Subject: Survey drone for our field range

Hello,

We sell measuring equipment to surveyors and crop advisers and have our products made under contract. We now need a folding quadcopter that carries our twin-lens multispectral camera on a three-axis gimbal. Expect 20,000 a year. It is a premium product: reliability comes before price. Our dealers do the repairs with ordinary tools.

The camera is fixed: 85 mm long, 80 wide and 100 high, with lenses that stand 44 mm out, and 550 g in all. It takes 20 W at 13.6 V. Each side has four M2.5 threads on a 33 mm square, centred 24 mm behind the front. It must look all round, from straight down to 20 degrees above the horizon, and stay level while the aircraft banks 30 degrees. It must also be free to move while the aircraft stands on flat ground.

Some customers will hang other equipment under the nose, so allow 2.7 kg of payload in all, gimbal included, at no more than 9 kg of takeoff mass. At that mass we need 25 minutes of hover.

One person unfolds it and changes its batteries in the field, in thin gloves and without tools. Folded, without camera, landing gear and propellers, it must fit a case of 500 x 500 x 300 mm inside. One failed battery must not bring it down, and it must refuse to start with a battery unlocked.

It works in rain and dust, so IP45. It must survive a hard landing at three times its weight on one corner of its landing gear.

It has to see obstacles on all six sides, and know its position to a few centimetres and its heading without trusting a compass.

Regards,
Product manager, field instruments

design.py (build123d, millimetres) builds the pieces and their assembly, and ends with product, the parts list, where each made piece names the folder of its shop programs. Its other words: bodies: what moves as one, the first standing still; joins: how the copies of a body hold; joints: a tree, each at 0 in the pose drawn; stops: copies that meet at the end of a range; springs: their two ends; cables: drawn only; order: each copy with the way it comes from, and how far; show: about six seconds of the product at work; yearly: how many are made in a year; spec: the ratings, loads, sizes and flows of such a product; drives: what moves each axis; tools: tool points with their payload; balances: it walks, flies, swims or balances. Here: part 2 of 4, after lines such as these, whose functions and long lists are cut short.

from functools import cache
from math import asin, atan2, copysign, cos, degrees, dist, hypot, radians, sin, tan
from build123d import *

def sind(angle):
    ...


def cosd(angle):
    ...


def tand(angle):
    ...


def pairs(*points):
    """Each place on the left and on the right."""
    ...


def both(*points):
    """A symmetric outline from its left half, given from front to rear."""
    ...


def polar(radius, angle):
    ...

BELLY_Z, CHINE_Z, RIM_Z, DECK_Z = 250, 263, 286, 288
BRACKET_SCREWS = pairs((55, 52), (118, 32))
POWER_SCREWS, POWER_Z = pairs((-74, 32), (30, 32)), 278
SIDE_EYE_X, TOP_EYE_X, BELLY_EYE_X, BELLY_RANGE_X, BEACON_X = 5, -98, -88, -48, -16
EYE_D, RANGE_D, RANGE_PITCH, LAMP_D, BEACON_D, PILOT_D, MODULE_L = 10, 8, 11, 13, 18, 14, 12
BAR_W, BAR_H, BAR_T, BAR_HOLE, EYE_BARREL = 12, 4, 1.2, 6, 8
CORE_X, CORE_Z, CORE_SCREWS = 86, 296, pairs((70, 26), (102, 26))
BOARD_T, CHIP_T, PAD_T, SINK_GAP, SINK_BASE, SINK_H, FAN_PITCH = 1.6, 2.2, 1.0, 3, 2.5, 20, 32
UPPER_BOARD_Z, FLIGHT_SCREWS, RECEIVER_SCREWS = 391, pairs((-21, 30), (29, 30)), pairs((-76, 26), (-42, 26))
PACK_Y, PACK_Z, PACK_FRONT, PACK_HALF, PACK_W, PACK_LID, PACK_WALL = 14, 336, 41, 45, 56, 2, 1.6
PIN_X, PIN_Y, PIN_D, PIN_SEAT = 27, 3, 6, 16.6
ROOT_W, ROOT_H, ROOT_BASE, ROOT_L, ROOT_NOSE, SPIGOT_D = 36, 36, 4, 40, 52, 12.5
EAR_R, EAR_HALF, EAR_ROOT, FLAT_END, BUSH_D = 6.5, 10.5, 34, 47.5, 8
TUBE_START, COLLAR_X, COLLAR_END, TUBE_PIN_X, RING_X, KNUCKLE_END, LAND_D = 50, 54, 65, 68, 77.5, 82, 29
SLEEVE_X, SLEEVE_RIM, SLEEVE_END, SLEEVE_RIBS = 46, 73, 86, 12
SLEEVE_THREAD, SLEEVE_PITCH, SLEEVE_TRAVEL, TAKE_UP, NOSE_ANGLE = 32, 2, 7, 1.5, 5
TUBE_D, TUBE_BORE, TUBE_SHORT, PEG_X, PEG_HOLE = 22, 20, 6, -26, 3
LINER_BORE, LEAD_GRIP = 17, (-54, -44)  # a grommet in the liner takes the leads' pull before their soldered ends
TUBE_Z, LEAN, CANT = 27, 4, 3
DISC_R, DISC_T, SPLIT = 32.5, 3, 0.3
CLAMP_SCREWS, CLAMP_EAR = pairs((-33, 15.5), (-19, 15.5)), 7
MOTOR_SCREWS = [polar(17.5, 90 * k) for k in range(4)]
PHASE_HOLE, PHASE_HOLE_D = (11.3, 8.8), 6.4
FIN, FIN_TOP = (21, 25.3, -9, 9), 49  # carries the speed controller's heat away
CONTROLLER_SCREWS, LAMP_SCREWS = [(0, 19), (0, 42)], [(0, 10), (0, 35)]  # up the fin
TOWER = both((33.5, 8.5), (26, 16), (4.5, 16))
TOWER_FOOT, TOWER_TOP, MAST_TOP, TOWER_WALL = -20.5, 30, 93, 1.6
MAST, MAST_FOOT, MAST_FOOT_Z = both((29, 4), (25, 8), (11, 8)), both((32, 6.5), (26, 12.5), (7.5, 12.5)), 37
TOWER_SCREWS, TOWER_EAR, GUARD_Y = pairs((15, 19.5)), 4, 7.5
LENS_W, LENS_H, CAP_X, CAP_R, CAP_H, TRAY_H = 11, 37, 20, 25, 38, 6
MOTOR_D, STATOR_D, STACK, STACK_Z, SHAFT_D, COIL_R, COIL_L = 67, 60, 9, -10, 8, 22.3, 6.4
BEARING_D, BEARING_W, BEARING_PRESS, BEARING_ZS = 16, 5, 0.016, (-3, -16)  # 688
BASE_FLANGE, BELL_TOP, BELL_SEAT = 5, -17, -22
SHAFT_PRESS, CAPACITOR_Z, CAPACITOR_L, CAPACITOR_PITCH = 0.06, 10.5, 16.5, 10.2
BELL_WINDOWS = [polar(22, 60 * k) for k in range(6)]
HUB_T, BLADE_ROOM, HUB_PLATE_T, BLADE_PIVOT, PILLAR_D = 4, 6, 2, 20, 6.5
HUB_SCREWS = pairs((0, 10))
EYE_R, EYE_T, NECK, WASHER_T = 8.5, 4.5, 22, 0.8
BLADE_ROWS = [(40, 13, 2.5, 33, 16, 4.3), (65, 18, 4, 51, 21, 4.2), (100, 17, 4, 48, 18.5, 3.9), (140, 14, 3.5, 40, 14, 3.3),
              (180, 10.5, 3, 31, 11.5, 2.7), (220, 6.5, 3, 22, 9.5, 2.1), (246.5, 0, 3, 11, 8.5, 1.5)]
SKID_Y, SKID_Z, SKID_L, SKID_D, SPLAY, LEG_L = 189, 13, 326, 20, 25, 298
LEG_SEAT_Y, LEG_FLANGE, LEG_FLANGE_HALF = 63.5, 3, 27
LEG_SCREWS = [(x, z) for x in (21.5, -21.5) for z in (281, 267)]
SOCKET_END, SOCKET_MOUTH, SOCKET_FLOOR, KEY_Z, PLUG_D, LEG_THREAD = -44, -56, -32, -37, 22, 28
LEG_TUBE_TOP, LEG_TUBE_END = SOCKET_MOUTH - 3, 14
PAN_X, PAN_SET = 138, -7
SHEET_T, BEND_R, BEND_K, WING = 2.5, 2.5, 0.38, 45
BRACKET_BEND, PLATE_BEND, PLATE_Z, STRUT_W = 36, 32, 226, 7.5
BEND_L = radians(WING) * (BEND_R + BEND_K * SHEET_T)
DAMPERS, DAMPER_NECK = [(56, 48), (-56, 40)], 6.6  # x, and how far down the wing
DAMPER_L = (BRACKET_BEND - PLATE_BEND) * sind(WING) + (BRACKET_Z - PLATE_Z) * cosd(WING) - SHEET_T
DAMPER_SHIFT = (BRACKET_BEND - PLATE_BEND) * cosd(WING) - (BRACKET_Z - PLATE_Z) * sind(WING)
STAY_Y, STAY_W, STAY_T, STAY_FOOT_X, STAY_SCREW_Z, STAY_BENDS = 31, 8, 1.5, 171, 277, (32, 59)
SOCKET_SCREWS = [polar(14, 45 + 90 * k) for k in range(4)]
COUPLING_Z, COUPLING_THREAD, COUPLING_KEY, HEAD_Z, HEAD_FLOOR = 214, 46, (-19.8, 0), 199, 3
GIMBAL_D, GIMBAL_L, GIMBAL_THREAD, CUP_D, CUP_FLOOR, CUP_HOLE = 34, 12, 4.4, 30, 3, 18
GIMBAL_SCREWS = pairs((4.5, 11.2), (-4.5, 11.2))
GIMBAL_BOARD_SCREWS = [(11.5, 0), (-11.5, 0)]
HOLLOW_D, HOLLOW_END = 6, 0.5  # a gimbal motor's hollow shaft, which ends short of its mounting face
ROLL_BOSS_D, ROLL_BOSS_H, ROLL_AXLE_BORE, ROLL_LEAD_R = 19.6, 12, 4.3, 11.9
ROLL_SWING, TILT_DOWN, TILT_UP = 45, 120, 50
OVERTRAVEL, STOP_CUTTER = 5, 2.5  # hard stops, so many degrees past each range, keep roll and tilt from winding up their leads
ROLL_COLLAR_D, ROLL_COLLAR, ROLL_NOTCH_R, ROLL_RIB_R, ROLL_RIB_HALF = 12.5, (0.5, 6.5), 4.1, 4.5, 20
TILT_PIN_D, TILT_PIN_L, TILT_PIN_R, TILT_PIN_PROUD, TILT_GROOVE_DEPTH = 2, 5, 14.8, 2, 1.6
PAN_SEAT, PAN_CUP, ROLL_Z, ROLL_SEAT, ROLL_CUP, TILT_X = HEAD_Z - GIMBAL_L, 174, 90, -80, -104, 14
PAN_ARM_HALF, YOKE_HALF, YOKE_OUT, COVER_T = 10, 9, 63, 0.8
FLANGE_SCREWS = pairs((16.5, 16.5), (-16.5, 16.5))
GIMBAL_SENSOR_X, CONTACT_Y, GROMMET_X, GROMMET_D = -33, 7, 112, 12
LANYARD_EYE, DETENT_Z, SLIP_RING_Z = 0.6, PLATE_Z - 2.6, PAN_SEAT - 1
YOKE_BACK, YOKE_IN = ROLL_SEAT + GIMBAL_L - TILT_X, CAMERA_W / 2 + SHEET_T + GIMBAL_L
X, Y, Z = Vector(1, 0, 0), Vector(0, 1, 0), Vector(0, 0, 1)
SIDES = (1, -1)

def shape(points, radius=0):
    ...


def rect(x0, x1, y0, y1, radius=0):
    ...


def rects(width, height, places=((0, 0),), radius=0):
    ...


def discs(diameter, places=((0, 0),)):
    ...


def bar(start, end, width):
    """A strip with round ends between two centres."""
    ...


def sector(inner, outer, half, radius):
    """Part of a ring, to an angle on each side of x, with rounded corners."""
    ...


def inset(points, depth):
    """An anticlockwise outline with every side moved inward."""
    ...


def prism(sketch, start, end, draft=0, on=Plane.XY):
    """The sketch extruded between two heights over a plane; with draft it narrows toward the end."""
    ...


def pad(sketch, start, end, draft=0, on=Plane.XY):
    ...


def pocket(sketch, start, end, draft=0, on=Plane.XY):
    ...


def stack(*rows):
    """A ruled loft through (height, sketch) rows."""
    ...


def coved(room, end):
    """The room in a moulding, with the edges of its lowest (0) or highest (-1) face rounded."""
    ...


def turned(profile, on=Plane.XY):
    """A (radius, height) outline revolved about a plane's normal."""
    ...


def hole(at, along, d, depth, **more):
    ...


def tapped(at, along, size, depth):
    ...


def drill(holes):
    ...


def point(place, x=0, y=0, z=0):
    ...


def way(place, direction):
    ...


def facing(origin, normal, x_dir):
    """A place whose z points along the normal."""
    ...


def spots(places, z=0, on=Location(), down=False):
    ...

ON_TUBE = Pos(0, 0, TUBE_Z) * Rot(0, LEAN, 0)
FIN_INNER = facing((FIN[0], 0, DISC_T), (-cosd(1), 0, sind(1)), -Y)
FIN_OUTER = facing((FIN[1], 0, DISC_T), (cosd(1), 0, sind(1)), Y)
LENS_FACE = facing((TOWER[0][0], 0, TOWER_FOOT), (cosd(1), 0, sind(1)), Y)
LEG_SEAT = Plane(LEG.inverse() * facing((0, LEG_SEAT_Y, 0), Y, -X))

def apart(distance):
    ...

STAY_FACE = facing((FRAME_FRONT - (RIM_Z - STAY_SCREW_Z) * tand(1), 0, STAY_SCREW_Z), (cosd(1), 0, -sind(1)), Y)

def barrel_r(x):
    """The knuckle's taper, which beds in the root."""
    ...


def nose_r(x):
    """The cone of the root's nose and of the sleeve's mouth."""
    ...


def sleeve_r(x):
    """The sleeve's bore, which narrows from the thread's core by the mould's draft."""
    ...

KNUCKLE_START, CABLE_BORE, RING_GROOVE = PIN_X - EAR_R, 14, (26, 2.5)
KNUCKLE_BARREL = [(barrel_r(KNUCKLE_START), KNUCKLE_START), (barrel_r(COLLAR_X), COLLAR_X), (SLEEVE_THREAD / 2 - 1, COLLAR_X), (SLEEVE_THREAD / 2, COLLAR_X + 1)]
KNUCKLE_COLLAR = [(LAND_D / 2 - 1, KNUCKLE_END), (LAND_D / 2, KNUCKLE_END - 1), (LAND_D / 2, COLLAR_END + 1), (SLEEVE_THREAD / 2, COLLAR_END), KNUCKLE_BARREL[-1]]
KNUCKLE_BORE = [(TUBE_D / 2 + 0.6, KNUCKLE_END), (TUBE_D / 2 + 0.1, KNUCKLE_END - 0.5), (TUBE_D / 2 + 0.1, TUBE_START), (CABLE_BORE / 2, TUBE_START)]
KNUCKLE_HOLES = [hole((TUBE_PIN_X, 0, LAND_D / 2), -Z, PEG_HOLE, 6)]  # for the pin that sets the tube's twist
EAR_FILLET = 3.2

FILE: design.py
def make_arm_knuckle():
    """Its collar has an M32 x 2 thread, on which the sleeve runs."""
    with BuildSketch() as waste:  # round the ears
        add(rect(KNUCKLE_START - 9, EAR_ROOT, PIN_Y + EAR_R, 30, EAR_FILLET))
        add(rect(KNUCKLE_START - 9, EAR_ROOT, -30, PIN_Y - EAR_R, EAR_FILLET))
        add(rect(KNUCKLE_START - 9, PIN_X, -20, 20))
        add(discs(2 * EAR_R, [(PIN_X, PIN_Y)]), mode=Mode.SUBTRACT)
    with BuildPart() as knuckle:
        add(turned([*KNUCKLE_BARREL, *KNUCKLE_COLLAR[-2::-1], *KNUCKLE_BORE, (CABLE_BORE / 2, KNUCKLE_START - 1), (barrel_r(KNUCKLE_START - 1), KNUCKLE_START - 1)][1:], Plane.YZ))
        pocket(discs(40) - discs(RING_GROOVE[0]), RING_X - RING_GROOVE[1] / 2, RING_X + RING_GROOVE[1] / 2, on=Plane.YZ)
        pocket(rects(30, 10, pairs((0, EAR_HALF + 5))), 0, FLAT_END, on=Plane.YZ)
        pocket(waste.sketch, -20, 20)
        pocket(discs(BUSH_D, [(PIN_X, PIN_Y)]), -20, 20)
        drill(KNUCKLE_HOLES)
    return knuckle.part


PIN_L = 2 * PIN_SEAT - 0.1
PIN_PROFILE = [(0, -PIN_L), (PIN_D / 2 - 0.33, -PIN_L), (PIN_D / 2 - 0.03, 0.6 - PIN_L), (PIN_D / 2 - 0.03, 0), (4.2, 0), (4.2, 1.1), (3.7, 1.6), (0, 1.6)]
PIN_HOLES = [tapped((0, 0, -PIN_L), Z, 3, 7)]
PIN_KEY, PIN_SOCKET = 3, (PIN_PROFILE[-1][1], -0.6)  # a hex key holds the pin while its screw is tightened


def make_hinge_pin():
    with BuildPart() as pin:
        add(turned(PIN_PROFILE))
        pocket(shape([polar(PIN_KEY / 2 / cosd(30), 60 * k) for k in range(6)]), *PIN_SOCKET)
        drill(PIN_HOLES)
    return pin.part


SLEEVE_LIP, SLEEVE_THREAD_END = KNUCKLE_END + TAKE_UP + 0.5, COLLAR_END + TAKE_UP + 1
SLEEVE_BORE = [(TUBE_D / 2 + 0.25, SLEEVE_END), (TUBE_D / 2 + 0.3, SLEEVE_LIP), (sleeve_r(SLEEVE_LIP) - 1, SLEEVE_LIP), *[(sleeve_r(x), x) for x in (SLEEVE_LIP - 1, COLLAR_X + 0.5)],
               *[(nose_r(x), x) for x in (ROOT_NOSE + TAKE_UP, SLEEVE_X)]]


def make_lock_sleeve(cast=False):
    """Screwed along the knuckle, its cone wedges onto the root's nose. Hand tight, it draws the knuckle against bed and pin with some 250 N, and leaves no play."""
    rim = SLEEVE_RIM
    with BuildPart() as sleeve:
        add(turned([(18.5, SLEEVE_X), (18.8, rim - 1), (19.7, rim), (19.3, rim + 6), (16.4, SLEEVE_END - 2.5), (14.2, SLEEVE_END), *SLEEVE_BORE], Plane.YZ))
        rib = Plane.YZ.location * stack((SLEEVE_X + 6, rect(17.5, 19.3, -1.9, 1.9)), (rim, rect(17.5, 19.53, -2.2, 2.2)))
        add([rib.rotate(Axis.X, 360 / SLEEVE_RIBS * k) for k in range(SLEEVE_RIBS)])
        if not cast:
            pocket(discs(SLEEVE_THREAD), SLEEVE_X, SLEEVE_THREAD_END, on=Plane.YZ)
    return sleeve.part


MOUNT_BORE, SADDLE_RIB, SADDLE_TOP, SADDLE_DRAFT = 19, -11.2, 32, 1.8
MOUNT_UNDERSIDE = [(DISC_R, DISC_T), (DISC_R + 1.5, DISC_T + 5), (DISC_R + 14, DISC_T + 17)]
MOUNT_HOLES = [
    *[tapped(point(ON_TUBE, x, y, -SPLIT), way(ON_TUBE, -Z), 2.5, 6.5) for x, y in CLAMP_SCREWS],
    *[tapped(point(ON_TUBE, x, y, TOWER_FOOT), way(ON_TUBE, -Z), 2, 7) for x, y in TOWER_SCREWS],
    *[tapped(point(FIN_INNER, x, y), way(FIN_INNER, -Z), 2, 5) for x, y in CONTROLLER_SCREWS],
    *[tapped(point(FIN_OUTER, x, y), way(FIN_OUTER, -Z), 2, 5) for x, y in LAMP_SCREWS],
]


def make_motor_mount(cast=False):
    tube = Plane(ON_TUBE)
    with BuildPart() as saddle:
        pad(rect(-41, 6, -13.3, 13.3, 1.5), DISC_T, 34, 1)
        for x, y in CLAMP_SCREWS:
            pad(bar((x, y), (x, y * 0.7), 7.4), DISC_T, 34, 1.5)
        pocket(rects(120, 60), -SPLIT, 20, on=tube)
        pocket(discs(TUBE_D), -50, 20, on=Plane(ON_TUBE * Plane.YZ.location))
        for start, end, half in ((-31, -24.5, 10.8), (-22.5, -13, 10.8), (SADDLE_RIB, 12, 11.3)):  # the tube lies on the land and the two ribs between them
            pocket(rect(start, end, -half, half, 2), SADDLE_TOP, DISC_T, SADDLE_DRAFT)
        add(turned([*MOUNT_UNDERSIDE, (60, MOUNT_UNDERSIDE[-1][1]), (60, 0), (DISC_R, 0)]), mode=Mode.SUBTRACT)
    with BuildPart() as seat:  # for the antenna housing
        pad(shape(both((31, 8.3), (24.6, 16), (3, 16)), 2), DISC_T, 9, 2)
        pad(discs(7.4, [(x + TOWER_FOOT * sind(LEAN), y * 0.98) for x, y in TOWER_SCREWS]), DISC_T, 9, 2)
        pocket(shape(both((29, 7.3), (23.6, 13.2), (0, 13.2)), 2), 9, DISC_T, 3)
        pocket(rects(120, 60), TOWER_FOOT, 0, on=tube)
    with BuildPart() as mount:
        pad(discs(2 * DISC_R) & rect(-DISC_R, DISC_R - 0.3, -DISC_R, DISC_R), DISC_T, 0, 2)  # with a flat for the gate
        add([saddle.part, seat.part])
        pad(rect(*FIN), DISC_T, FIN_TOP, 1)
        for angle in (80, 112, -80, -112):  # cooling air leaves here
            pocket(rect(22.5, 29.8, -5.3, 5.3, 2), DISC_T, 0, 3, Plane(Rot(0, 0, angle)))
        pocket(discs(3.6, MOTOR_SCREWS), DISC_T, 0, 2)
        pocket(discs(PHASE_HOLE_D + 0.3, [PHASE_HOLE]), DISC_T, 0, 2)
        pocket(discs(MOUNT_BORE - 0.5), DISC_T, 0, 2)
        if not cast:
            pocket(discs(MOUNT_BORE), DISC_T, 0)
            drill(MOUNT_HOLES)
    return mount.part


def make_clamp_cap():
    with BuildPart() as cap:
        bands = [p for x in sorted({x for x, _ in CLAMP_SCREWS}) for p in ((13, x - 3.6), (14.2, x - 2.6), (14.2, x + 2.6), (13, x + 3.6))]
        add(turned([(0, -42), (13, -42), *bands, (13, 8), (0, 8)], Plane.YZ))
        add(prism(rect(-40.5, 6, -20, 20), SPLIT, 20, 2), mode=Mode.INTERSECT)
        for x, y in CLAMP_SCREWS:
            pad(bar((x, y), (x, y * 0.6), 6.6), SPLIT, CLAMP_EAR, 2)
        pocket(discs(TUBE_D), -50, 20, on=Plane.YZ)
        pad(discs(2.9, [(PEG_X, 0)]), TUBE_D / 2 + 0.5, TUBE_D / 2 - 1.6, 3)  # sets the motor's cant on the tube
        pocket(discs(3.1, CLAMP_SCREWS), SPLIT, CLAMP_EAR, 1.5)
    return cap.part


BASE_TOP, BASE_END, BASE_TUBE_D, BASE_D = BEARING_ZS[0] + BEARING_W, BEARING_ZS[1], 20, 42
BASE_LOWER = [(BASE_TUBE_D / 2 - 0.5, BASE_END), (BASE_TUBE_D / 2 - 0.02, BASE_END + 0.5), (BASE_TUBE_D / 2 - 0.02, STACK_Z + STACK / 2), (10.8, STACK_Z + STACK / 2),
              (10.8, -BASE_FLANGE), (BASE_D / 2, -BASE_FLANGE), (BASE_D / 2, 0)]
BASE_UPPER = [(MOUNT_BORE / 2 - 0.4, BASE_TOP), (MOUNT_BORE / 2 - 0.03, BASE_TOP - 0.4), (MOUNT_BORE / 2 - 0.03, 0), (BASE_D / 2, 0)]
BASE_HOLES = [tapped((x, y, 0), -Z, 3, BASE_FLANGE + 1.2) for x, y in MOTOR_SCREWS]
PHASE_WAY = Pos(*PHASE_HOLE) * Rot(0, 0, degrees(atan2(PHASE_HOLE[1], PHASE_HOLE[0])))


def bearing_seat(mouth, inward):
    """Seat for a 688 bearing, with its lead-in and its shoulder."""
    r = (BEARING_D - BEARING_PRESS) / 2
    return [(r + 0.3, mouth), (r, mouth + 0.3 * inward), (r, mouth + BEARING_W * inward), (BEARING_D / 2 - 1, mouth + BEARING_W * inward)]


def make_motor_base():
    with BuildPart() as base:
        add(turned([*BASE_LOWER, *BASE_UPPER[2::-1], *bearing_seat(BASE_TOP, -1), *bearing_seat(BASE_END, 1)[::-1]]))
        pocket(bar((0, 0), (BASE_D / 2, 0), PHASE_HOLE_D), 0, -BASE_FLANGE, on=Plane(PHASE_WAY))  # the phase wires come in from the coils through this slot
        drill(BASE_HOLES)
    return base.part


BELL_RIM, RING_BORE = -18, 64
BELL_HOLES = [tapped((x, y, BELL_SEAT), Z, 3, BELL_TOP - BELL_SEAT + 1.2) for x, y in HUB_SCREWS]


def make_motor_bell(cast=False):
    spigot = RING_BORE / 2 - 0.03
    rim = [(MOTOR_D / 2, BELL_RIM + 0.4), (spigot + 0.45, BELL_RIM + 0.4), (spigot + 0.35, BELL_RIM + 2)] if cast else [(MOTOR_D / 2, BELL_RIM), (spigot, BELL_RIM), (spigot, BELL_RIM + 2)]
    with BuildPart() as bell:
        add(turned([(0, BELL_SEAT), (14, BELL_SEAT), (15, BELL_SEAT + 1), (MOTOR_D / 2 - 1.6, BELL_SEAT + 1), (MOTOR_D / 2 - 0.05, BELL_RIM - 1.4), *rim,
                    (30.2, BELL_RIM + 2), (29.6, BELL_RIM - 1), (15, BELL_RIM - 1), (13.5, BELL_TOP), (0, BELL_TOP)]))
        pocket(discs(12.5, BELL_WINDOWS), BELL_RIM - 1, BELL_SEAT, 3)
        pocket(discs(SHAFT_D - 0.8), BELL_TOP, BELL_SEAT, 2)
        if not cast:
            pocket(discs(SHAFT_D), BELL_TOP, BELL_SEAT)
            drill(BELL_HOLES)
    return bell.part


SHAFT_TOP, SHAFT_END, SHAFT_COLLAR = BASE_TOP - 0.1, BELL_SEAT - 3, 10
SHAFT_UPPER = [(SHAFT_D / 2 - 0.4, SHAFT_TOP), (SHAFT_D / 2, SHAFT_TOP - 0.7), (SHAFT_D / 2, BASE_END), (SHAFT_COLLAR / 2, BASE_END), (SHAFT_COLLAR / 2, BELL_TOP)]
SHAFT_LOWER = [(SHAFT_D / 2 - 0.4, SHAFT_END), ((SHAFT_D + SHAFT_PRESS) / 2, SHAFT_END + 0.8), ((SHAFT_D + SHAFT_PRESS) / 2, BELL_TOP), (SHAFT_COLLAR / 2, BELL_TOP)]
SHAFT_HOLES = [tapped((0, 0, SHAFT_TOP), -Z, 3, 6.5)]


def make_motor_shaft():
    """Its collar carries the lift into the lower bearing; the screw in its top clamps both inner rings and their spacer"""
    with BuildPart() as shaft:
        add(turned([(0, SHAFT_TOP), *SHAFT_UPPER, *SHAFT_LOWER[2::-1], (0, SHAFT_END)]))
        drill(SHAFT_HOLES)
    return shaft.part


def hub_outline():
    return shape(both((BLADE_PIVOT + 8, 6.5), (0, 16), (-BLADE_PIVOT - 8, 6.5)), 6)


HUB_HOLES = [tapped((x, 0, -HUB_T), Z, 3, HUB_T + 1.2) for x, _ in apart(2 * BLADE_PIVOT)]


def make_propeller_hub(cast=False):
    with BuildPart() as hub:
        pad(hub_outline(), 0, -HUB_T, 3)
        pad(discs(PILLAR_D, HUB_SCREWS), -HUB_T, -HUB_T - BLADE_ROOM, 1.5)
        pocket(discs(3.6, HUB_SCREWS), 0, -HUB_T - BLADE_ROOM, 1.2)
        pocket(discs(SHAFT_D + 0.45), 0, -HUB_T, 2)
        if not cast:
            drill(HUB_HOLES)
    return hub.part


def make_hub_plate():
    with BuildPart() as plate:
        pad(hub_outline() - discs(3.2, HUB_SCREWS) - discs(4.1, apart(2 * BLADE_PIVOT)) - discs(8), 0, HUB_PLATE_T)
    return plate.part


EDGE_T = 0.8  # land on the blade's edges
FOIL = [(0, 0), (0.08, 0.6), (0.3, 1), (0.65, 0.7), (1, 0)]  # share of the chord, share of the thickness


def blade_lines():
    """Upper and lower line of each section, from the leading edge; the first is the flat neck."""
    lines = [[[Vector(NECK, EYE_R - 2 * EYE_R * share, side * EYE_T / 2) for share, _ in FOIL] for side in SIDES]]
    for x, y, z, chord, angle, thick in BLADE_ROWS:
        lines.append([[Vector(x, y - share * chord * cosd(angle), z - share * chord * sind(angle) + full * 0.035 * chord + side * (EDGE_T + full * (thick - EDGE_T)) / 2)
                       for share, full in FOIL] for side in SIDES])
    return lines


@cache
def make_anticlockwise_blade():
    shares = [share for share, _ in FOIL]
    sections = [Wire([Edge.make_spline(upper, parameters=shares), Edge.make_line(upper[-1], lower[-1]),
                      Edge.make_spline(lower, parameters=shares), Edge.make_line(lower[0], upper[0])]) for upper, lower in blade_lines()]
    with BuildPart() as blade:
        pad(discs(2 * EYE_R) + rect(0, NECK, -EYE_R, EYE_R), -EYE_T / 2, EYE_T / 2)
        add(Solid.make_loft(sections))
        pocket(discs(4.2), -EYE_T, EYE_T)
    return blade.part


def make_clockwise_blade():
    with BuildPart() as blade:
        add(make_anticlockwise_blade())
        mirror(about=Plane.XZ, mode=Mode.REPLACE)
    return blade.part


def tower_body(mast, wall=0):
    rows = [(TOWER_FOOT, shape(inset(TOWER, wall), 3 - wall)), (TOWER_TOP - wall * (not mast), shape(inset(TOWER, wall + (TOWER_TOP - TOWER_FOOT) * tand(1)), 3 - wall))]
    if mast:
        rows += [(MAST_FOOT_Z, shape(inset(MAST_FOOT, wall), 3 - wall)), (MAST_TOP - wall, shape(inset(MAST, wall), 3 - wall))]
    return stack(*rows)


def tower_openings(reach=1):
    """The arch over the tube's clamp, and the lamp's window."""
    arch = discs(26.4) + shape([(-13.6, TOWER_FOOT), (13.6, TOWER_FOOT), (13.2, 0), (-13.2, 0)])
    window = shape([(-LENS_W / 2 - 0.5, -1), (LENS_W / 2 + 0.5, -1), (LENS_W / 2 + 0.1, LENS_H + 0.1), (-LENS_W / 2 - 0.1, LENS_H + 0.1)])
    return prism(arch, TOWER[2][0] - reach, 9, on=Plane.YZ) + prism(window, -3, reach, on=Plane(LENS_FACE))


def antenna_housing(mast):
    with BuildPart() as housing:
        add(tower_body(mast))
        for side in SIDES:  # a guard rib beside the lamp, and a gusset on the flank
            add(Pos(0, side * GUARD_Y) * stack((TOWER_FOOT, rect(31, 35.4, -1.2, 1.2)), (TOWER_FOOT + LENS_H + 2, rect(31, 34.2, -0.8, 0.8))))
            add(stack((TOWER_FOOT, rect(8, 24, side * 14.5, side * 16.8)), (12, rect(8.6, 10.5, side * 14.5, side * 16.1))))
        for x, y in TOWER_SCREWS:
            pad(bar((x, y), (x, y * 0.7), 6.6), TOWER_FOOT, TOWER_FOOT + TOWER_EAR, 2)
        add([coved(tower_body(mast, TOWER_WALL), -1), *tower_openings()], mode=Mode.SUBTRACT)
        pocket(discs(2.4, TOWER_SCREWS), TOWER_FOOT, TOWER_FOOT + TOWER_EAR)
        if not mast:
            pocket(discs(12, [(CAP_X, 0)]), TOWER_TOP - 2, TOWER_TOP)
    return housing.part


def make_front_antenna_housing():
    return antenna_housing(mast=True)


def make_rear_antenna_housing():
    return antenna_housing(mast=False)


def tray_notch():
    """For the link antenna's cable"""
    return prism(rect(-19.5, -15, -1.2, 1.2), TRAY_H, 3.6, 2)


def make_antenna_tray():
    with BuildPart() as tray:
        add(turned([(4.5, -1.6), (5.85, -1.6), (5.9, 0), (13, 0), (CAP_R - 0.1, TRAY_H - 1.6), (CAP_R, TRAY_H), (CAP_R - 1.7, TRAY_H), (CAP_R - 1.9, TRAY_H + 2),
                    (CAP_R - 3, TRAY_H + 2), (CAP_R - 3.1, TRAY_H), (17, TRAY_H), (16.8, 3.4), (12.6, 1.7), (4.6, 1.7)]))
        add(tray_notch(), mode=Mode.SUBTRACT)
    return tray.part


CAP_TOP_R = CAP_R - 4
CAP_LEAN = degrees(atan2(CAP_R - CAP_TOP_R, CAP_H))
CAP_LAND = facing((TOWER_WALL + 0.5 - CAP_R, 0, 0), (cosd(CAP_LEAN), 0, -sind(CAP_LEAN)), Y)


def cap_room():
    top = CAP_TOP_R - TOWER_WALL
    return turned([(0, 0), (CAP_R - TOWER_WALL, 0), (top + 0.25, CAP_H - TOWER_WALL - 0.8), (top - 0.6, CAP_H - TOWER_WALL), (0, CAP_H - TOWER_WALL)])


def make_antenna_cap():
    with BuildPart() as cap:
        add(turned([(0, 0), (CAP_R + 0.5, 0), (CAP_R + 0.3, 3.5), (CAP_R - 0.45, 4.3), (CAP_TOP_R, CAP_H), (0, CAP_H)]))
        fillet(cap.edges().group_by(Axis.Z)[-1], 2.5)
        add(cap_room() - prism(rect(-8, 8, 2.6, CAP_H), 0, -2, on=Plane(CAP_LAND))[0], mode=Mode.SUBTRACT)  # with a flat for the link antenna
    return cap.part


def make_lamp_lens():
    """z = 0 is the housing's outer face."""
    with BuildPart() as lens:
        pad(rect(-6.6, 6.6, 0.2, LENS_H + 1.5, 1), -TOWER_WALL - 1, -TOWER_WALL)
        pad(rect(-LENS_W / 2, LENS_W / 2, 0.2, LENS_H, 1), -TOWER_WALL, 1.4, 3)
        chamfer(lens.edges().group_by(Axis.Z)[-1], 0.6)
        pocket(rect(-4, 4, 1.8, LENS_H - 1.6, 1), -TOWER_WALL - 1, -0.2, 3)
    return lens.part


# ======== Legs

THREAD_PITCH = 1.5
SOCKET_D, SOCKET_RELIEF = 33.4, 25.8
LEG_SOCKET_HOLES = [*[hole(point(LEG_SEAT.location, x, z, LEG_FLANGE), -LEG_SEAT.z_dir, 3.4, LEG_FLANGE + 2) for x, z in LEG_SCREWS],
                    hole((SOCKET_D / 2, 0, KEY_Z), -X, 3, SOCKET_D + 2)]


def make_leg_socket(cast=False):
    """Flange and slanted barrel; the spigot has an M28 x 1.5 thread for the collar."""
    r = LEG_THREAD / 2
    spigot = [(r + 0.6, SOCKET_END), (r + 0.35, SOCKET_MOUTH), (0, SOCKET_MOUTH)] if cast else [
        (SOCKET_RELIEF / 2, SOCKET_END), (SOCKET_RELIEF / 2, SOCKET_END - 3), (r, SOCKET_END - 3), (r, SOCKET_MOUTH + 1), (r - 1, SOCKET_MOUTH), (0, SOCKET_MOUTH)]
    with BuildPart() as socket:
        add(turned([(0, 10), (SOCKET_D / 2, 10), (SOCKET_D / 2 - 0.95, SOCKET_END), *spigot]))
        pocket(rect(-40, 40, 200, 320), 0, -40, on=LEG_SEAT)
        pocket(rect(-40, 40, RIM_Z, 320), 0, 60, on=LEG_SEAT)
        pad(rect(-LEG_FLANGE_HALF, LEG_FLANGE_HALF, BELLY_Z + 3, RIM_Z), 0, LEG_FLANGE, 2, LEG_SEAT)
        add(prism(discs(PLUG_D - 0.5), SOCKET_MOUTH, -5, 1)[0] - prism(rect(-40, 40, 200, 320), 2, -40, on=LEG_SEAT)[0], mode=Mode.SUBTRACT)
        if not cast:
            add(turned([(0, SOCKET_MOUTH), (PLUG_D / 2 + 0.5, SOCKET_MOUTH), (PLUG_D / 2, SOCKET_MOUTH + 0.5), (PLUG_D / 2, SOCKET_FLOOR - 1), (0, SOCKET_FLOOR - 1)]), mode=Mode.SUBTRACT)
            drill(LEG_SOCKET_HOLES)
    return socket.part


PLUG_TOP, PLUG_END, PLUG_BORE, PLUG_FLANGE, KEY_SLOT = SOCKET_FLOOR - 2, LEG_TUBE_TOP - 25, 16, 26, 3.4
PLUG_NOSE = [(PLUG_D / 2 - 0.6, PLUG_TOP), (PLUG_D / 2 - 0.04, PLUG_TOP - 1), (PLUG_D / 2 - 0.04, SOCKET_MOUTH), (PLUG_FLANGE / 2, SOCKET_MOUTH), (PLUG_FLANGE / 2, LEG_TUBE_TOP)]
PLUG_TAIL = [(TUBE_BORE / 2 - 0.6, PLUG_END), (TUBE_BORE / 2 - 0.1, PLUG_END + 1), (TUBE_BORE / 2 - 0.1, LEG_TUBE_TOP), (PLUG_FLANGE / 2, LEG_TUBE_TOP)]


def make_leg_plug():
    """Bonded in the leg; its slot takes the socket's cross pin and keeps the skid pointing forward"""
    with BuildPart() as plug:
        add(turned([(PLUG_BORE / 2, PLUG_TOP), *PLUG_NOSE, *PLUG_TAIL[2::-1], (PLUG_BORE / 2, PLUG_END)]))
        pocket(rects(30, KEY_SLOT), PLUG_TOP, KEY_Z - 2)
    return plug.part


COLLAR_TOP, COLLAR_WING = SOCKET_END - 0.5, LEG_TUBE_TOP + 4


def make_leg_collar(cast=False):
    """Winged union nut with an M28 x 1.5 thread."""
    top, end = COLLAR_TOP, LEG_TUBE_TOP - 9
    with BuildPart() as collar:
        add(turned([(0, top), (16, top), (16.2, COLLAR_WING), (16.05, LEG_TUBE_TOP - 2), (13.6, LEG_TUBE_TOP - 3.5), (13.4, end), (0, end)]))
        pad(rects(48, 4, radius=1.8), COLLAR_WING, end, 2)
        pocket(discs(PLUG_FLANGE + 0.56), top, LEG_TUBE_TOP, 0.52)
        pocket(discs(TUBE_D + 0.6), LEG_TUBE_TOP, end, 0.6)
        if not cast:
            pocket(discs(LEG_THREAD), top, SOCKET_MOUTH)
    return collar.part


TEE_HALF, TEE_H = 22, 40

def make_skid_tee():
    r, bore = SKID_D / 2 + 2.2, SKID_D / 2 + 0.03
    with BuildPart() as tee:
        add(turned([(0, -TEE_HALF), (r - 0.5, -TEE_HALF), (r, 0), (r - 0.5, TEE_HALF), (0, TEE_HALF)], Plane.YZ))
        for z, long, wide in ((1, 20, 10.5), (12, 15.5, 12.2), (21, 13.2, 13.2)):
            with BuildSketch(Plane.XY.offset(z)):
                Ellipse(long, wide)
        loft()
        pad(discs(26.4), 21, TEE_H, 1)
        add(turned([(0, -TEE_HALF), (bore + 0.2, -TEE_HALF), (bore, 0), (bore + 0.2, TEE_HALF), (0, TEE_HALF)], Plane.YZ), mode=Mode.SUBTRACT)
        pocket(discs(TUBE_D + 0.54), TEE_H, LEG_TUBE_END, 0.52)
        pocket(discs(TUBE_D - 3), LEG_TUBE_END, LEG_TUBE_END - 2, 1)
    return tee.part


def make_skid_cap():
    """z = 0 is the tube's end."""
    r = SKID_Z
    grooves = [p for z in (-1.5, -5, -8.5) for p in ((r, z + 1), (r - 0.9, z + 0.5), (r - 0.9, z - 0.5), (r, z - 1))]
    with BuildPart() as cap:
        add(turned([(0, 3), (r - 1.5, 3), (r, 1.5), *grooves, (r, -12), (r - 1.2, -14), (r - 1.4, -22), (SKID_D / 2 + 0.3, -22), (SKID_D / 2 - 0.3, -21), (SKID_D / 2 - 0.3, 0), (0, 0)]))
    return cap.part


# ======== Nose mount


def wing_place(bend, side=1):
    """The underside of a wing that is bent down at y = bend; y runs down the wing on the left, and up it on the right."""
    return Pos(0, side * bend, -BEND_R) * Rot(-side * WING, 0, 0) * Pos(0, 0, BEND_R)


def winged(flat, bend, start):
    """The flat blank, with all that lies beyond the two bend lines and ahead of x = start bent down."""
    with BuildPart() as sheet:
        pad(flat - rect(start, 99, bend, 200) - rect(start, 99, -200, -bend), 0, SHEET_T)
        for side in SIDES:
            wing = flat & rect(start, 99, side * (bend + BEND_L), side * 200)
            pad(wing, 0, SHEET_T, on=Plane(wing_place(bend, side) * Pos(0, -side * (bend + BEND_L))))
            for strip in (flat & rect(start, 99, side * bend, side * (bend + BEND_L))).faces():
                box = strip.bounding_box()
                section = Plane.XZ.offset(-side * bend) * rect(box.min.X, box.max.X, 0, SHEET_T)
                revolve(section.face(), Axis((0, side * bend, -BEND_R), -X * side), WING)
    return sheet.part


BRACKET_WING_X = -75
BRACKET_HOLES = [*[tapped((STAY_FOOT_X - PAN_X, side * STAY_Y, SHEET_T), -Z, 2.5, 4) for side in SIDES],
                 *[hole((x - PAN_X, y, SHEET_T), -Z, 2.9, 4) for x, y in BRACKET_SCREWS]]


def bracket_flat():
    (foot_x, foot_y), edge = (BRACKET_SCREWS[0][0] - PAN_X, BRACKET_SCREWS[0][1]), BRACKET_BEND + BEND_L
    eyes, tops, front = [(x, edge + s) for x, s in DAMPERS], [(16, edge + 3), (-69, edge + 3)], STAY_FOOT_X - PAN_X
    with BuildSketch() as flat:
        add([bar((foot_x, STAY_Y), (front, STAY_Y), 6), bar((front, 0), (front, STAY_Y), 6), bar((foot_x, STAY_Y), (foot_x, foot_y), 7)])
        for top, eye in zip(tops, eyes):
            add([bar((top[0], STAY_Y + 1), top, STRUT_W), bar(top, eye, STRUT_W)])
        add(bar(*[((top[0] + eye[0]) / 2, edge + 22) for top, eye in zip(tops, eyes)], 5))
        add([discs(14.5, eyes), discs(11, [(x - PAN_X, y) for x, y in BRACKET_SCREWS[::2]]) & rect(-99, 0, 0, 99), discs(8, [(front, STAY_Y)])])
        add(rect(BRACKET_SCREWS[2][0] - PAN_X - 8, BRACKET_SCREWS[2][0] - PAN_X + 8, BRACKET_BEND, edge), mode=Mode.SUBTRACT)
        add(discs(DAMPER_NECK, eyes), mode=Mode.SUBTRACT)
        mirror(about=Plane.XZ)
    return flat.sketch


def make_nose_bracket():
    with BuildPart() as bracket:
        add(winged(bracket_flat(), BRACKET_BEND, BRACKET_WING_X))
        drill(BRACKET_HOLES)
    return bracket.part


def plate_flat():
    edge = PLATE_BEND + BEND_L
    eyes = [(x, edge + s + DAMPER_SHIFT) for x, s in DAMPERS]
    with BuildSketch() as flat:
        for x, y in eyes:
            knees = [(0, 0), (0.6 * x, PLATE_BEND - 4), (0.6 * x, edge + 3), (x, y)]
            add([bar(a, b, STRUT_W) for a, b in zip(knees, knees[1:])])
        add(discs(14.5, eyes))
        add(discs(DAMPER_NECK, eyes), mode=Mode.SUBTRACT)
        mirror(about=Plane.XZ)
        Circle(22)
        add([discs(GROMMET_D), discs(2.9, SOCKET_SCREWS)], mode=Mode.SUBTRACT)
    return flat.sketch


def make_hanging_plate():
    return winged(plate_flat(), PLATE_BEND, -99)


STAY_FOOT, STAY_HEAD, STAY_R = 10, 11, 1.5


def stay_slope():
    """Length of the stay's middle run, so that its head lies on the frame's front wall."""
    first, both_bends, r = STAY_BENDS[0], sum(STAY_BENDS), STAY_R + STAY_T
    knee = Vector(STAY_FOOT_X + STAY_W / 2 - STAY_FOOT - r * sind(both_bends), 0, BELLY_Z + r * (1 - cosd(both_bends)))
    normal = way(STAY_FACE, Z)
    return (STAY_FACE.position - knee).dot(normal) / Vector(-cosd(first), 0, sind(first)).dot(normal)


def stay_runs():
    """Where each of the stay's three straight runs begins, and its length."""
    place, runs = Pos(STAY_W / 2, 0) * Rot(0, 0, 180), []
    for length, angle in zip((STAY_FOOT, stay_slope(), STAY_HEAD), (*STAY_BENDS, 0)):
        runs.append((place, length))
        place = place * Pos(length, 0, STAY_R + STAY_T) * Rot(0, -angle, 0) * Pos(0, 0, -STAY_R - STAY_T)
    return runs


STAY_EYE = (stay_runs()[2][0].inverse() * Pos(-STAY_FOOT_X, 0, -BELLY_Z) * STAY_FACE).position.X


def make_nose_stay():
    """Ties the bracket's front to the frame; the origin is under the hole in its foot."""
    (foot, _), (slope, length), (head, _) = stay_runs()
    half = STAY_W / 2
    with BuildPart() as stay:
        pad(rect(half, STAY_FOOT, -half, half) + discs(STAY_W, [(half, 0)]) - discs(2.9, [(half, 0)]), 0, STAY_T, on=Plane(foot))
        pad(rect(0, length, -half, half), 0, STAY_T, on=Plane(slope))
        pad(rect(0, STAY_EYE, -half, half) + discs(STAY_W, [(STAY_EYE, 0)]) - discs(2.9, [(STAY_EYE, 0)]), 0, STAY_T, on=Plane(head))
        for place, angle in zip((slope, head), STAY_BENDS):
            revolve((place * Plane.YZ.location * rect(-half, half, 0, STAY_T)).face(), Axis(point(place, z=STAY_R + STAY_T), way(place, Y)), angle)
    return stay.part


def make_damper_ball():
    """Bored silicone ball with a neck and a lip at each end, and a tail to pull it through its hole."""
    half, neck = DAMPER_L / 2, DAMPER_NECK / 2
    end = [(4, half - 2.2), (5.5, half - 1.4), (5.5, half), (neck, half), (neck, half + SHEET_T), (4.8, half + SHEET_T), (4.8, half + SHEET_T + 1), (3, half + SHEET_T + 2.4)]
    with BuildPart() as damper:
        Sphere(7)
        add(turned([(0, -end[-1][1]), *[(r, -z) for r, z in end[::-1]], *end, (1.5, end[-1][1] + 1), (1.3, end[-1][1] + 10), (0, end[-1][1] + 10)]))
        pocket(discs(3.8), -end[-1][1], 4, 1)
    return damper.part


# ======== Gimbal

SOCKET_BORE, SOCKET_ROOF, SOCKET_NECK = 35, PLATE_Z - 6, 43.6
GIMBAL_SOCKET_OUT = [(COUPLING_THREAD / 2 - 1, COUPLING_Z), (COUPLING_THREAD / 2, COUPLING_Z + 1), (COUPLING_THREAD / 2, COUPLING_Z + 7), (SOCKET_NECK / 2, COUPLING_Z + 7), (SOCKET_NECK / 2, PLATE_Z)]
GIMBAL_SOCKET_IN = [(SOCKET_BORE / 2 + 0.4, COUPLING_Z), (SOCKET_BORE / 2, COUPLING_Z + 0.4), (SOCKET_BORE / 2, SOCKET_ROOF), (GROMMET_D / 2 + 2, SOCKET_ROOF)]
DETENTS = [facing((side * SOCKET_NECK / 2, 0, DETENT_Z), X * side, Z) for side in SIDES]
GIMBAL_SOCKET_HOLES = [*[tapped((x, y, PLATE_Z), -Z, 2.5, 7) for x, y in SOCKET_SCREWS], hole((*COUPLING_KEY, COUPLING_Z), Z, 2.3, 4.5),
                       *[hole(place.position, way(place, -Z), 3.8, 6.5, ream=4) for place in DETENTS]]


def make_gimbal_socket():
    """Takes the gimbal's head."""
    with BuildPart() as socket:
        add(turned([*GIMBAL_SOCKET_OUT, (GIMBAL_SOCKET_IN[-1][0], PLATE_Z), *GIMBAL_SOCKET_IN[::-1]]))
        drill(GIMBAL_SOCKET_HOLES)
    return socket.part


HEAD_D, HEAD_FLANGE, HEAD_BORE, HEAD_TOP = 37, COUPLING_Z - 2.5, 32, COUPLING_Z + 3
RING_TOP, SKIRT_TOP, RING_RIBS = COUPLING_Z + 7, PLATE_Z - 0.4, 18


def make_twist_ring(cast=False):
    """Two sprung balls in the socket click into the flutes of its skirt, so that vibration can't turn it back."""
    turns, skirt = [360 / RING_RIBS * k for k in range(RING_RIBS)], COUPLING_THREAD / 2 + 0.1
    with BuildPart() as ring:
        add(turned([(HEAD_D / 2 + 0.2, HEAD_FLANGE - 2.5), (23.8, HEAD_FLANGE - 2.5), (24.8, HEAD_FLANGE - 1.5), (25.1, SKIRT_TOP), (skirt + 0.05, SKIRT_TOP), (skirt, RING_TOP),
                    (22.27, RING_TOP), (22.18, HEAD_FLANGE), (HEAD_D / 2 + 0.25, HEAD_FLANGE)]))
        pad(discs(2.4, [polar(24.8, turn) for turn in turns]), SKIRT_TOP, HEAD_FLANGE, 1)  # grip
        pocket(discs(3.2, [polar(SOCKET_NECK / 2 + 0.25, turn) for turn in turns]), SKIRT_TOP, RING_TOP, 0.6)
        if not cast:
            pocket(discs(COUPLING_THREAD), RING_TOP, COUPLING_Z)
    return ring.part


HEAD_UPPER = [(SOCKET_BORE / 2 - 0.4, HEAD_TOP), (SOCKET_BORE / 2 - 0.04, HEAD_TOP - 0.4), (SOCKET_BORE / 2 - 0.04, COUPLING_Z), (21.9, COUPLING_Z), (21.9, HEAD_FLANGE)]
HEAD_LOWER = [(HEAD_D / 2 - 1, HEAD_Z), (HEAD_D / 2, HEAD_Z + 1), (HEAD_D / 2, HEAD_FLANGE), (21.9, HEAD_FLANGE)]
HEAD_IN = [(HEAD_BORE / 2, HEAD_TOP), (HEAD_BORE / 2, HEAD_Z + HEAD_FLOOR), (CUP_HOLE / 2, HEAD_Z + HEAD_FLOOR)]
HEAD_HOLES = [*[hole((x, y, HEAD_Z), Z, 2.2, HEAD_FLOOR + 1.5) for x, y in GIMBAL_SCREWS], *[tapped((x, y, HEAD_Z), Z, 2, HEAD_FLOOR + 1) for x, y in GIMBAL_BOARD_SCREWS],
              hole((*COUPLING_KEY, COUPLING_Z), -Z, 2, 3.6)]


def make_gimbal_head():
    with BuildPart() as head:
        add(turned([*HEAD_UPPER, *HEAD_LOWER[2::-1], (CUP_HOLE / 2, HEAD_Z), *HEAD_IN[::-1]]))
        drill(HEAD_HOLES)
    return head.part


SEAT_STOCK, YOKE_FLANGE, YOKE_BORE = 0.3, 2.2, 6
ROLL_FACE = facing((ROLL_SEAT, 0, ROLL_Z), -X, -Z)
PAN_CUPS = [(facing((0, 0, PAN_SEAT), -Z, X), PAN_SEAT - PAN_CUP), (ROLL_FACE, ROLL_SEAT - ROLL_CUP)]
YOKE_CUPS = [(facing((0, side * YOKE_IN, 0), Y * side, X), YOKE_OUT - YOKE_IN) for side in SIDES]
YOKE_SEAT = facing((YOKE_BACK, 0, 0), X, Y)


def seat_holes(place):
    return [hole(point(place, x, y, CUP_FLOOR), way(place, -Z), 2.2, CUP_FLOOR + 2) for x, y in GIMBAL_SCREWS]


PAN_ARM_HOLES = [h for place, _ in PAN_CUPS for h in seat_holes(place)]
YOKE_HOLES = [*[h for place, _ in YOKE_CUPS for h in seat_holes(place)], *[hole(point(YOKE_SEAT, x, y), X, 2.2, CUP_FLOOR + 1.5) for x, y in GIMBAL_SCREWS], hole(YOKE_SEAT.position, X, YOKE_BORE, 4.9)]


def seat_stock(place, pull):
    """Metal for the cutter on a motor's seat: a low roof whose ridge lies in the parting."""
    roof = Plane(place.position, pull, pull.cross(way(place, Z)))
    ridge = prism(shape([(-18, 1), (-18, -SEAT_STOCK), (0, -SEAT_STOCK - 0.4), (18, -SEAT_STOCK), (18, 1)]), -18, 18, on=roof)[0]
    return ridge & prism(discs(GIMBAL_D), -2, 1, on=Plane(place))[0]


def cup_room(place, depth):
    """The room for the screws, the hole in its floor, and the notch that opens it to the channel."""
    cup = Plane(place)
    notch = prism(rect(-16, -10, -5, 5, 1.5), depth, max(CUP_FLOOR, depth - 12), 1, cup)
    room = prism(discs(CUP_D), depth, CUP_FLOOR, 2, cup)[0]
    if place is ROLL_FACE:  # with a boss for the axle's bearing, in it the rib that stops the roll, and beside it a slot for the motor's lead
        boss = prism(discs(ROLL_BOSS_D), 0, ROLL_BOSS_H, 2, cup)[0]
        bore = prism(discs(BEARING_D - 1.6), ROLL_BOSS_H, -1, 2, cup)[0]
        rib = prism(shape(both(*[(x, x * tand(ROLL_RIB_HALF)) for x in (BEARING_D / 2, ROLL_RIB_R)])), -1, ROLL_COLLAR[1], 1, cup)[0]
        rib = rib.fillet(0.8, rib.edges().sort_by(SortBy.LENGTH)[-4:])
        return [room - boss, bore - rib, *prism(rects(3.8, 7, [(-ROLL_LEAD_R, 0)], 1.8), CUP_FLOOR, -1, 2, cup), *notch]
    return [room, *prism(discs(CUP_HOLE), CUP_FLOOR, -1, 2, cup), *notch]


def pan_arm_outline(wall=0, reach=10):
    top, under, back, front = PAN_SEAT - 1 - wall, PAN_CUP + 0.6 + wall, ROLL_CUP + 0.6 + wall, ROLL_CUP + 14 - wall
    return shape([(-reach, under), (-reach, top), (-70 + wall / 2, top), (back, 142 - wall / 3), (back, ROLL_Z + reach), (front, ROLL_Z + reach), (front, 137 + wall / 3), (-61 - wall / 2, under)], 1.5)


def yoke_outline(wall=0, reach=10):
    outer = [(-reach, YOKE_OUT - 0.4 - wall), (YOKE_BACK + 16 + wall / 2, YOKE_OUT - 0.4 - wall), (YOKE_BACK + 0.8 + wall, 48 - wall / 3)]
    inner = [(-reach, YOKE_IN + 0.8 + wall), (YOKE_BACK + 20 - wall / 2, YOKE_IN + 0.8 + wall), (YOKE_BACK + 8.6 - wall, 45 + wall / 3)]
    return shape(both(*outer) + both(*inner)[::-1], 1.2)


def pan_arm_channel():
    return prism(pan_arm_outline(2, 15), -PAN_ARM_HALF - 3, PAN_ARM_HALF - 2, 2, Plane.XZ)


def yoke_channel():
    return prism(yoke_outline(1.6, 15), YOKE_HALF + 4, 2 - YOKE_HALF, 2)


def make_pan_arm(cast=False):
    """A channel between two motor cups; the lead lies in it under a cover."""
    with BuildPart() as arm:
        for side in SIDES:
            pad(pan_arm_outline(), 0, side * PAN_ARM_HALF, 1.5, Plane.XZ)
        for place, depth in PAN_CUPS:
            pad(discs(GIMBAL_D), 0, depth, on=Plane(place))
            if cast:
                add(seat_stock(place, Y))
            add(cup_room(place, depth), mode=Mode.SUBTRACT)
        add(pan_arm_channel(), mode=Mode.SUBTRACT)
        if not cast:
            add(turned([(0, ROLL_BOSS_H), *bearing_seat(ROLL_BOSS_H, -1), (0, ROLL_BOSS_H - BEARING_W)], Plane(ROLL_FACE)), mode=Mode.SUBTRACT)
            drill(PAN_ARM_HOLES)
    return arm.part


ROLL_AXLE_TIP, BOND_PLAY = 0.5 - GIMBAL_L, 0.03
ROLL_SPIGOT_R, ROLL_JOURNAL_R = (HOLLOW_D - BOND_PLAY) / 2, (SHAFT_D - BOND_PLAY) / 2
ROLL_AXLE_FRONT = [(ROLL_SPIGOT_R - 0.3, ROLL_AXLE_TIP), (ROLL_SPIGOT_R, ROLL_AXLE_TIP + 0.6), (ROLL_SPIGOT_R, -HOLLOW_END), (ROLL_JOURNAL_R, -HOLLOW_END),
                   (ROLL_JOURNAL_R, ROLL_COLLAR[0]), *[(ROLL_COLLAR_D / 2, z) for z in ROLL_COLLAR]]
ROLL_AXLE_REAR = [(ROLL_JOURNAL_R, ROLL_COLLAR[1]), (ROLL_JOURNAL_R, ROLL_BOSS_H - 0.5), (ROLL_JOURNAL_R - 0.4, ROLL_BOSS_H)]
ROLL_NOTCH_HALF = ROLL_RIB_HALF + ROLL_SWING + OVERTRAVEL


def make_roll_axle():
    """Bonded in the roll motor's shaft, it reaches a bearing 13 mm behind the motor's own: the camera's overhang of 0.6 N m then puts 50 N on each"""
    with BuildPart() as axle:
        add(turned([(ROLL_AXLE_BORE / 2, ROLL_AXLE_TIP), *ROLL_AXLE_FRONT, *ROLL_AXLE_REAR, (ROLL_AXLE_BORE / 2, ROLL_BOSS_H)]))
        pocket(sector(ROLL_NOTCH_R, ROLL_BOSS_D / 2, ROLL_NOTCH_HALF, STOP_CUTTER / 2), *ROLL_COLLAR)  # its flanks meet the pan arm's rib
    return axle.part


def make_roll_yoke(cast=False):
    with BuildPart() as yoke:
        for side in SIDES:
            pad(yoke_outline(), 0, side * YOKE_HALF, 1.5)
        add(turned([(0, 0), (GIMBAL_D / 2, 0), (GIMBAL_D / 2, YOKE_FLANGE - 0.13), (8, YOKE_FLANGE + 0.05), (0, YOKE_FLANGE + 0.05)], Plane(YOKE_SEAT)))
        if cast:
            add([seat_stock(place, Z) for place in (YOKE_SEAT, *[place for place, _ in YOKE_CUPS])])
        for place, depth in YOKE_CUPS:
            pad(discs(GIMBAL_D), 0, depth, on=Plane(place))
            add(cup_room(place, depth), mode=Mode.SUBTRACT)
        add(yoke_channel(), mode=Mode.SUBTRACT)
        if not cast:
            drill(YOKE_HOLES)
    return yoke.part


def make_pan_arm_cover():
    with BuildPart() as cover:
        pad(pan_arm_outline(0.4, 14.2), 0, COVER_T)
    return cover.part


def make_yoke_cover():
    with BuildPart() as cover:
        pad(yoke_outline(0.4, 14.8) - rect(YOKE_BACK - 1, YOKE_BACK + 4.6, -15, 15, 1), 0, COVER_T)
    return cover.part


def make_joint_cap():
    r = GIMBAL_D / 2
    with BuildPart() as cap:
        with BuildSketch(Plane.XZ):
            with BuildLine():
                Polyline((4, 2), (0, 2), (0, 0.5), (4, 0.5), (CUP_D / 2 - 1.4, -0.3), (CUP_D / 2 - 1.3, -2), (CUP_D / 2 - 0.15, -2), (CUP_D / 2 - 0.08, 0), (r, 0), (r - 0.05, 1))
                RadiusArc((r - 0.05, 1), (4, 2), -90)
            make_face()
        revolve(axis=Axis.Z)
    return cap.part


AXLE_FLANGE, IDLER_MOUTH = 3.5, 4.2
AXLE_PROFILE = [(SHAFT_D / 2 - 0.4, IDLER_MOUTH + BEARING_W - 0.1), (SHAFT_D / 2, IDLER_MOUTH + BEARING_W - 0.6), (SHAFT_D / 2, IDLER_MOUTH), (SHAFT_COLLAR / 2, IDLER_MOUTH),
                (SHAFT_COLLAR / 2, AXLE_FLANGE), (GIMBAL_D / 2, AXLE_FLANGE), (GIMBAL_D / 2, 0)]
AXLE_HOLES = [tapped((x, y, 0), Z, 2, AXLE_FLANGE + 1) for x, y in GIMBAL_SCREWS]
AXLE_THREAD = [tapped((0, 0, AXLE_PROFILE[0][1]), -Z, 3, AXLE_PROFILE[0][1] + 1.2)]
AXLE_PIN_HOLE = [hole((TILT_PIN_R, 0, 0), Z, TILT_PIN_D, AXLE_FLANGE + 1.5)]
IDLER_HOLES = [tapped((x, y, GIMBAL_L), -Z, 2, GIMBAL_THREAD) for x, y in GIMBAL_SCREWS]
TILT_GROOVE_PAST = OVERTRAVEL - degrees((STOP_CUTTER - TILT_PIN_D) / 2 / TILT_PIN_R)
TILT_GROOVE = [polar(TILT_PIN_R, angle) for angle in (-TILT_UP - TILT_GROOVE_PAST, TILT_DOWN + TILT_GROOVE_PAST)]


def make_idler_axle():
    with BuildPart() as axle:
        add(turned([(0, AXLE_PROFILE[0][1]), *AXLE_PROFILE, (0, 0)]))
        drill(AXLE_HOLES + AXLE_PIN_HOLE + AXLE_THREAD)
    return axle.part


def make_idler_housing():
    with BuildPart() as housing:
        add(turned([(GIMBAL_D / 2, GIMBAL_L), (GIMBAL_D / 2, IDLER_MOUTH), *bearing_seat(IDLER_MOUTH, 1), (BEARING_D / 2 - 1, GIMBAL_L)]))
        drill(IDLER_HOLES)
        with BuildSketch(Plane.XY.offset(IDLER_MOUTH)):  # the ends of this groove stop the pin in the axle's flange
            with BuildLine(mode=Mode.PRIVATE):
                track = RadiusArc(*TILT_GROOVE, -TILT_PIN_R)
            SlotArc(track, STOP_CUTTER)
        extrude(amount=TILT_GROOVE_DEPTH, mode=Mode.SUBTRACT)
    return housing.part


def tilt_flange_flat():
    """The sensor's lead lies in the slot on its way to the hollow shaft"""
    return rects(44, 44, radius=5) - discs(8) - rect(-23, 0, -2, 2) - discs(2.9, FLANGE_SCREWS)


FLANGE_HOLES = [hole((x, y, 0), Z, 2.2, SHEET_T + 1.5, countersink=4.6) for x, y in GIMBAL_SCREWS]


def make_tilt_flange():
    with BuildPart() as flange:
        pad(tilt_flange_flat(), 0, SHEET_T)
        with Locations(*spots(GIMBAL_SCREWS, down=True)):
            CounterSinkHole(FLANGE_HOLES[0]["d"] / 2, FLANGE_HOLES[0]["countersink"] / 2, counter_sink_angle=90)
    return flange.part


# ======== Circuit boards

# outline of each board
POWER_BOARD = (-80, 35, -38, 38)
CORE_BOARD = (57, 115, -38, 38)
FLIGHT_BOARD = (-26, 34, -48, 48)
RECEIVER_BOARD = (-81, -37, -31, 31)
PACK_BOARD = (-38, 38, PACK_LID, 45)
CONTROLLER_BOARD = (-12.5, 12.5, 5, 50)
LAMP_BOARD = (-6, 6, 5, 45)
THIN_BOARD_T, GIMBAL_BOARD_D, INSULATOR_T, CELL_LEAD_HOLE = 1.0, 31, 0.8, 3.6

# where the leads plug in; the power board hangs upside down, and what has a y there stands on both sides
POWER_PLUGS = {"battery": (POWER_BOARD[1], 19), "front power": (7, POWER_BOARD[3]), "rear power": (-52, POWER_BOARD[3]), "front signal": (-6, 33), "rear signal": (-38, 33),
               "battery data": (-20, 33), "lamp": (-75, 21), "beacon": (BEACON_X, 0), "core": (24, 0), "flight": (15, 0), "gimbal": (6, 0)}
CORE_PLUGS = {"supply": (61.3, 25), "belly": (61.3, -25), "left": (76.5, 34.2), "right": (76.5, -34.2), "tail": (95.5, 34.2), "top": (95.5, -34.2),
              "nose": (110.8, 13), "pilot": (110.8, -3), "payload": (110.8, -14.5), "fan": (110.8, -24), "front antenna": (61, 4), "rear antenna": (61, 10)}
FLIGHT_PLUGS = {"bus": (29, 0), "beacon": (29, 19), "compass": (29, -19), "inertial": (-21, 0), "handle": (-21, -14), "receiver": (-21, 14), "lamp": (-10, 28)}
RECEIVER_PLUGS = {"flight": (-42, 14), "antenna": (-41, 4)}
PACK_PLUGS = {"plus": (33.5, 20), "minus": (-33.5, 20), "balance": (-22, 40), "keypad": (0, 40)}
CONTROLLER_PLUGS = {"plus": (5.4, 19), "minus": (-5.4, 19), "signal": (-8.6, 42), "lamp": (8.6, 42)}
PHASE_PADS, LAMP_PLUG = [(-7.8, 7.4), (0, 7.4), (7.8, 7.4)], (0, 42)
GIMBAL_PLUGS = {"pan": (5.8, 7.5), "slip ring": (0, -9)}  # low plugs under the board, with their mouths toward its middle


def board(outline, screws=(), screw_hole=2.2, thickness=BOARD_T):
    with BuildPart() as laminate:
        pad(outline, 0, thickness)
        if screws:
            pocket(discs(screw_hole, screws), 0, thickness)
    return laminate.part


def make_power_board():
    return board(rect(*POWER_BOARD, 2), POWER_SCREWS, 3.2)


def make_core_board():
    return board(rect(*CORE_BOARD, 2), CORE_SCREWS, 3.2)


def make_flight_controller():
    return board(rect(*FLIGHT_BOARD, 2), FLIGHT_SCREWS, 2.4)


def make_satellite_receiver():
    return board(rect(*RECEIVER_BOARD, 2), RECEIVER_SCREWS, 2.4)


def make_battery_board():
    return board(rect(*PACK_BOARD, 2) - discs(CELL_LEAD_HOLE, [PACK_PLUGS["plus"], PACK_PLUGS["minus"], *BLADE_CONTACTS]))


def make_speed_controller():
    return board(rect(*CONTROLLER_BOARD, 2), CONTROLLER_SCREWS)


def make_controller_pad():
    """Leads the speed controller's heat into the fin, at 0.4 K/W, and insulates it."""
    return board(rect(*FIN[2:], CONTROLLER_BOARD[2], FIN_TOP - DISC_T, 1), CONTROLLER_SCREWS, thickness=INSULATOR_T)


def make_lamp_board():
    return board(rect(*LAMP_BOARD, 2), LAMP_SCREWS, thickness=THIN_BOARD_T)


def make_gimbal_board():
    return board(discs(GIMBAL_BOARD_D) - discs(4), GIMBAL_BOARD_SCREWS, thickness=THIN_BOARD_T)


# ======== Bought units


def ring(outer, inner, start, end):
    with BuildPart() as part:
        pad(discs(outer) - discs(inner), start, end)
    return part.part


def slab(width, height, thickness, radius=0):
    with BuildPart() as part:
        pad(rects(width, height, radius=radius), 0, thickness)
    return part.part


def make_arm_tube(pair):
    """One tube serves the left and the right arm: it has a pin hole for each."""
    reach = pair[0].reach
    with BuildPart() as tube:
        pad(discs(TUBE_D) - discs(TUBE_BORE), TUBE_START - reach, -TUBE_SHORT, on=Plane.YZ)
        pocket(discs(PEG_HOLE, [(PEG_X, 0)]), 0, TUBE_D)
        for arm in pair:
            pocket(discs(PEG_HOLE, [(TUBE_PIN_X - reach, 0)]), 0, TUBE_D, on=Plane(Rot(arm.roll + CANT * arm.hand, 0, 0)))
    return tube.part


def make_tube_liner():
    """Bonded in the tube's end, so that the motor's clamp can't crush it"""
    with BuildPart() as liner:
        pad(discs(TUBE_BORE - 0.1) - discs(LINER_BORE), LEAD_GRIP[0], -TUBE_SHORT, on=Plane.YZ)
        pocket(discs(PEG_HOLE + 0.5, [(PEG_X, 0)]), 0, TUBE_D)
    return liner.part


def make_stator():
    with BuildPart() as stator:
        with BuildSketch(Plane.XY.offset(STACK_Z)):
            Circle(STATOR_D / 2)
            Circle(BASE_TUBE_D / 2, mode=Mode.SUBTRACT)
            with PolarLocations(26.5, 24, 7.5):
                Rectangle(9, 0.9, mode=Mode.SUBTRACT)
        extrude(amount=STACK / 2, both=True)
        with BuildSketch(Plane.XY.offset(STACK_Z)):
            with PolarLocations(COIL_R + COIL_L / 2, 24):
                Rectangle(COIL_L, 4.6)  # coils
        extrude(amount=STACK / 2 + 1.8, both=True)
    return stator.part


def make_magnet_ring():
    seam = [(MOTOR_D / 2, BELL_RIM + 5), (MOTOR_D / 2 - 0.4, BELL_RIM + 5.5), (MOTOR_D / 2, BELL_RIM + 6)]
    with BuildPart() as rotor:
        add(turned([(RING_BORE / 2, BELL_RIM), (MOTOR_D / 2 - 0.5, BELL_RIM), (MOTOR_D / 2, BELL_RIM + 0.5), *seam, (MOTOR_D / 2, -1.5), (MOTOR_D / 2 - 0.5, -1), (RING_BORE / 2, -1)]))
        with BuildSketch(Plane.XY.offset(STACK_Z)):
            with PolarLocations(STATOR_D / 2 + 1.4, 28):
                Rectangle(2, 5.4)  # magnets
        extrude(amount=STACK / 2 + 0.5, both=True)
    return rotor.part


def sensor_module(base, barrels, diameter, spigot=0):
    """A housing with lens barrels; z = 0 is their front."""
    with BuildPart() as module:
        pad(base, -MODULE_L, 5 - MODULE_L)
        if spigot:
            pad(discs(spigot), -MODULE_L, -MODULE_L - BAR_T)
        pad(discs(diameter, barrels), 5 - MODULE_L, 0)
        pocket(discs(diameter - 2, barrels), 0, -0.8, 40)
    return module.part
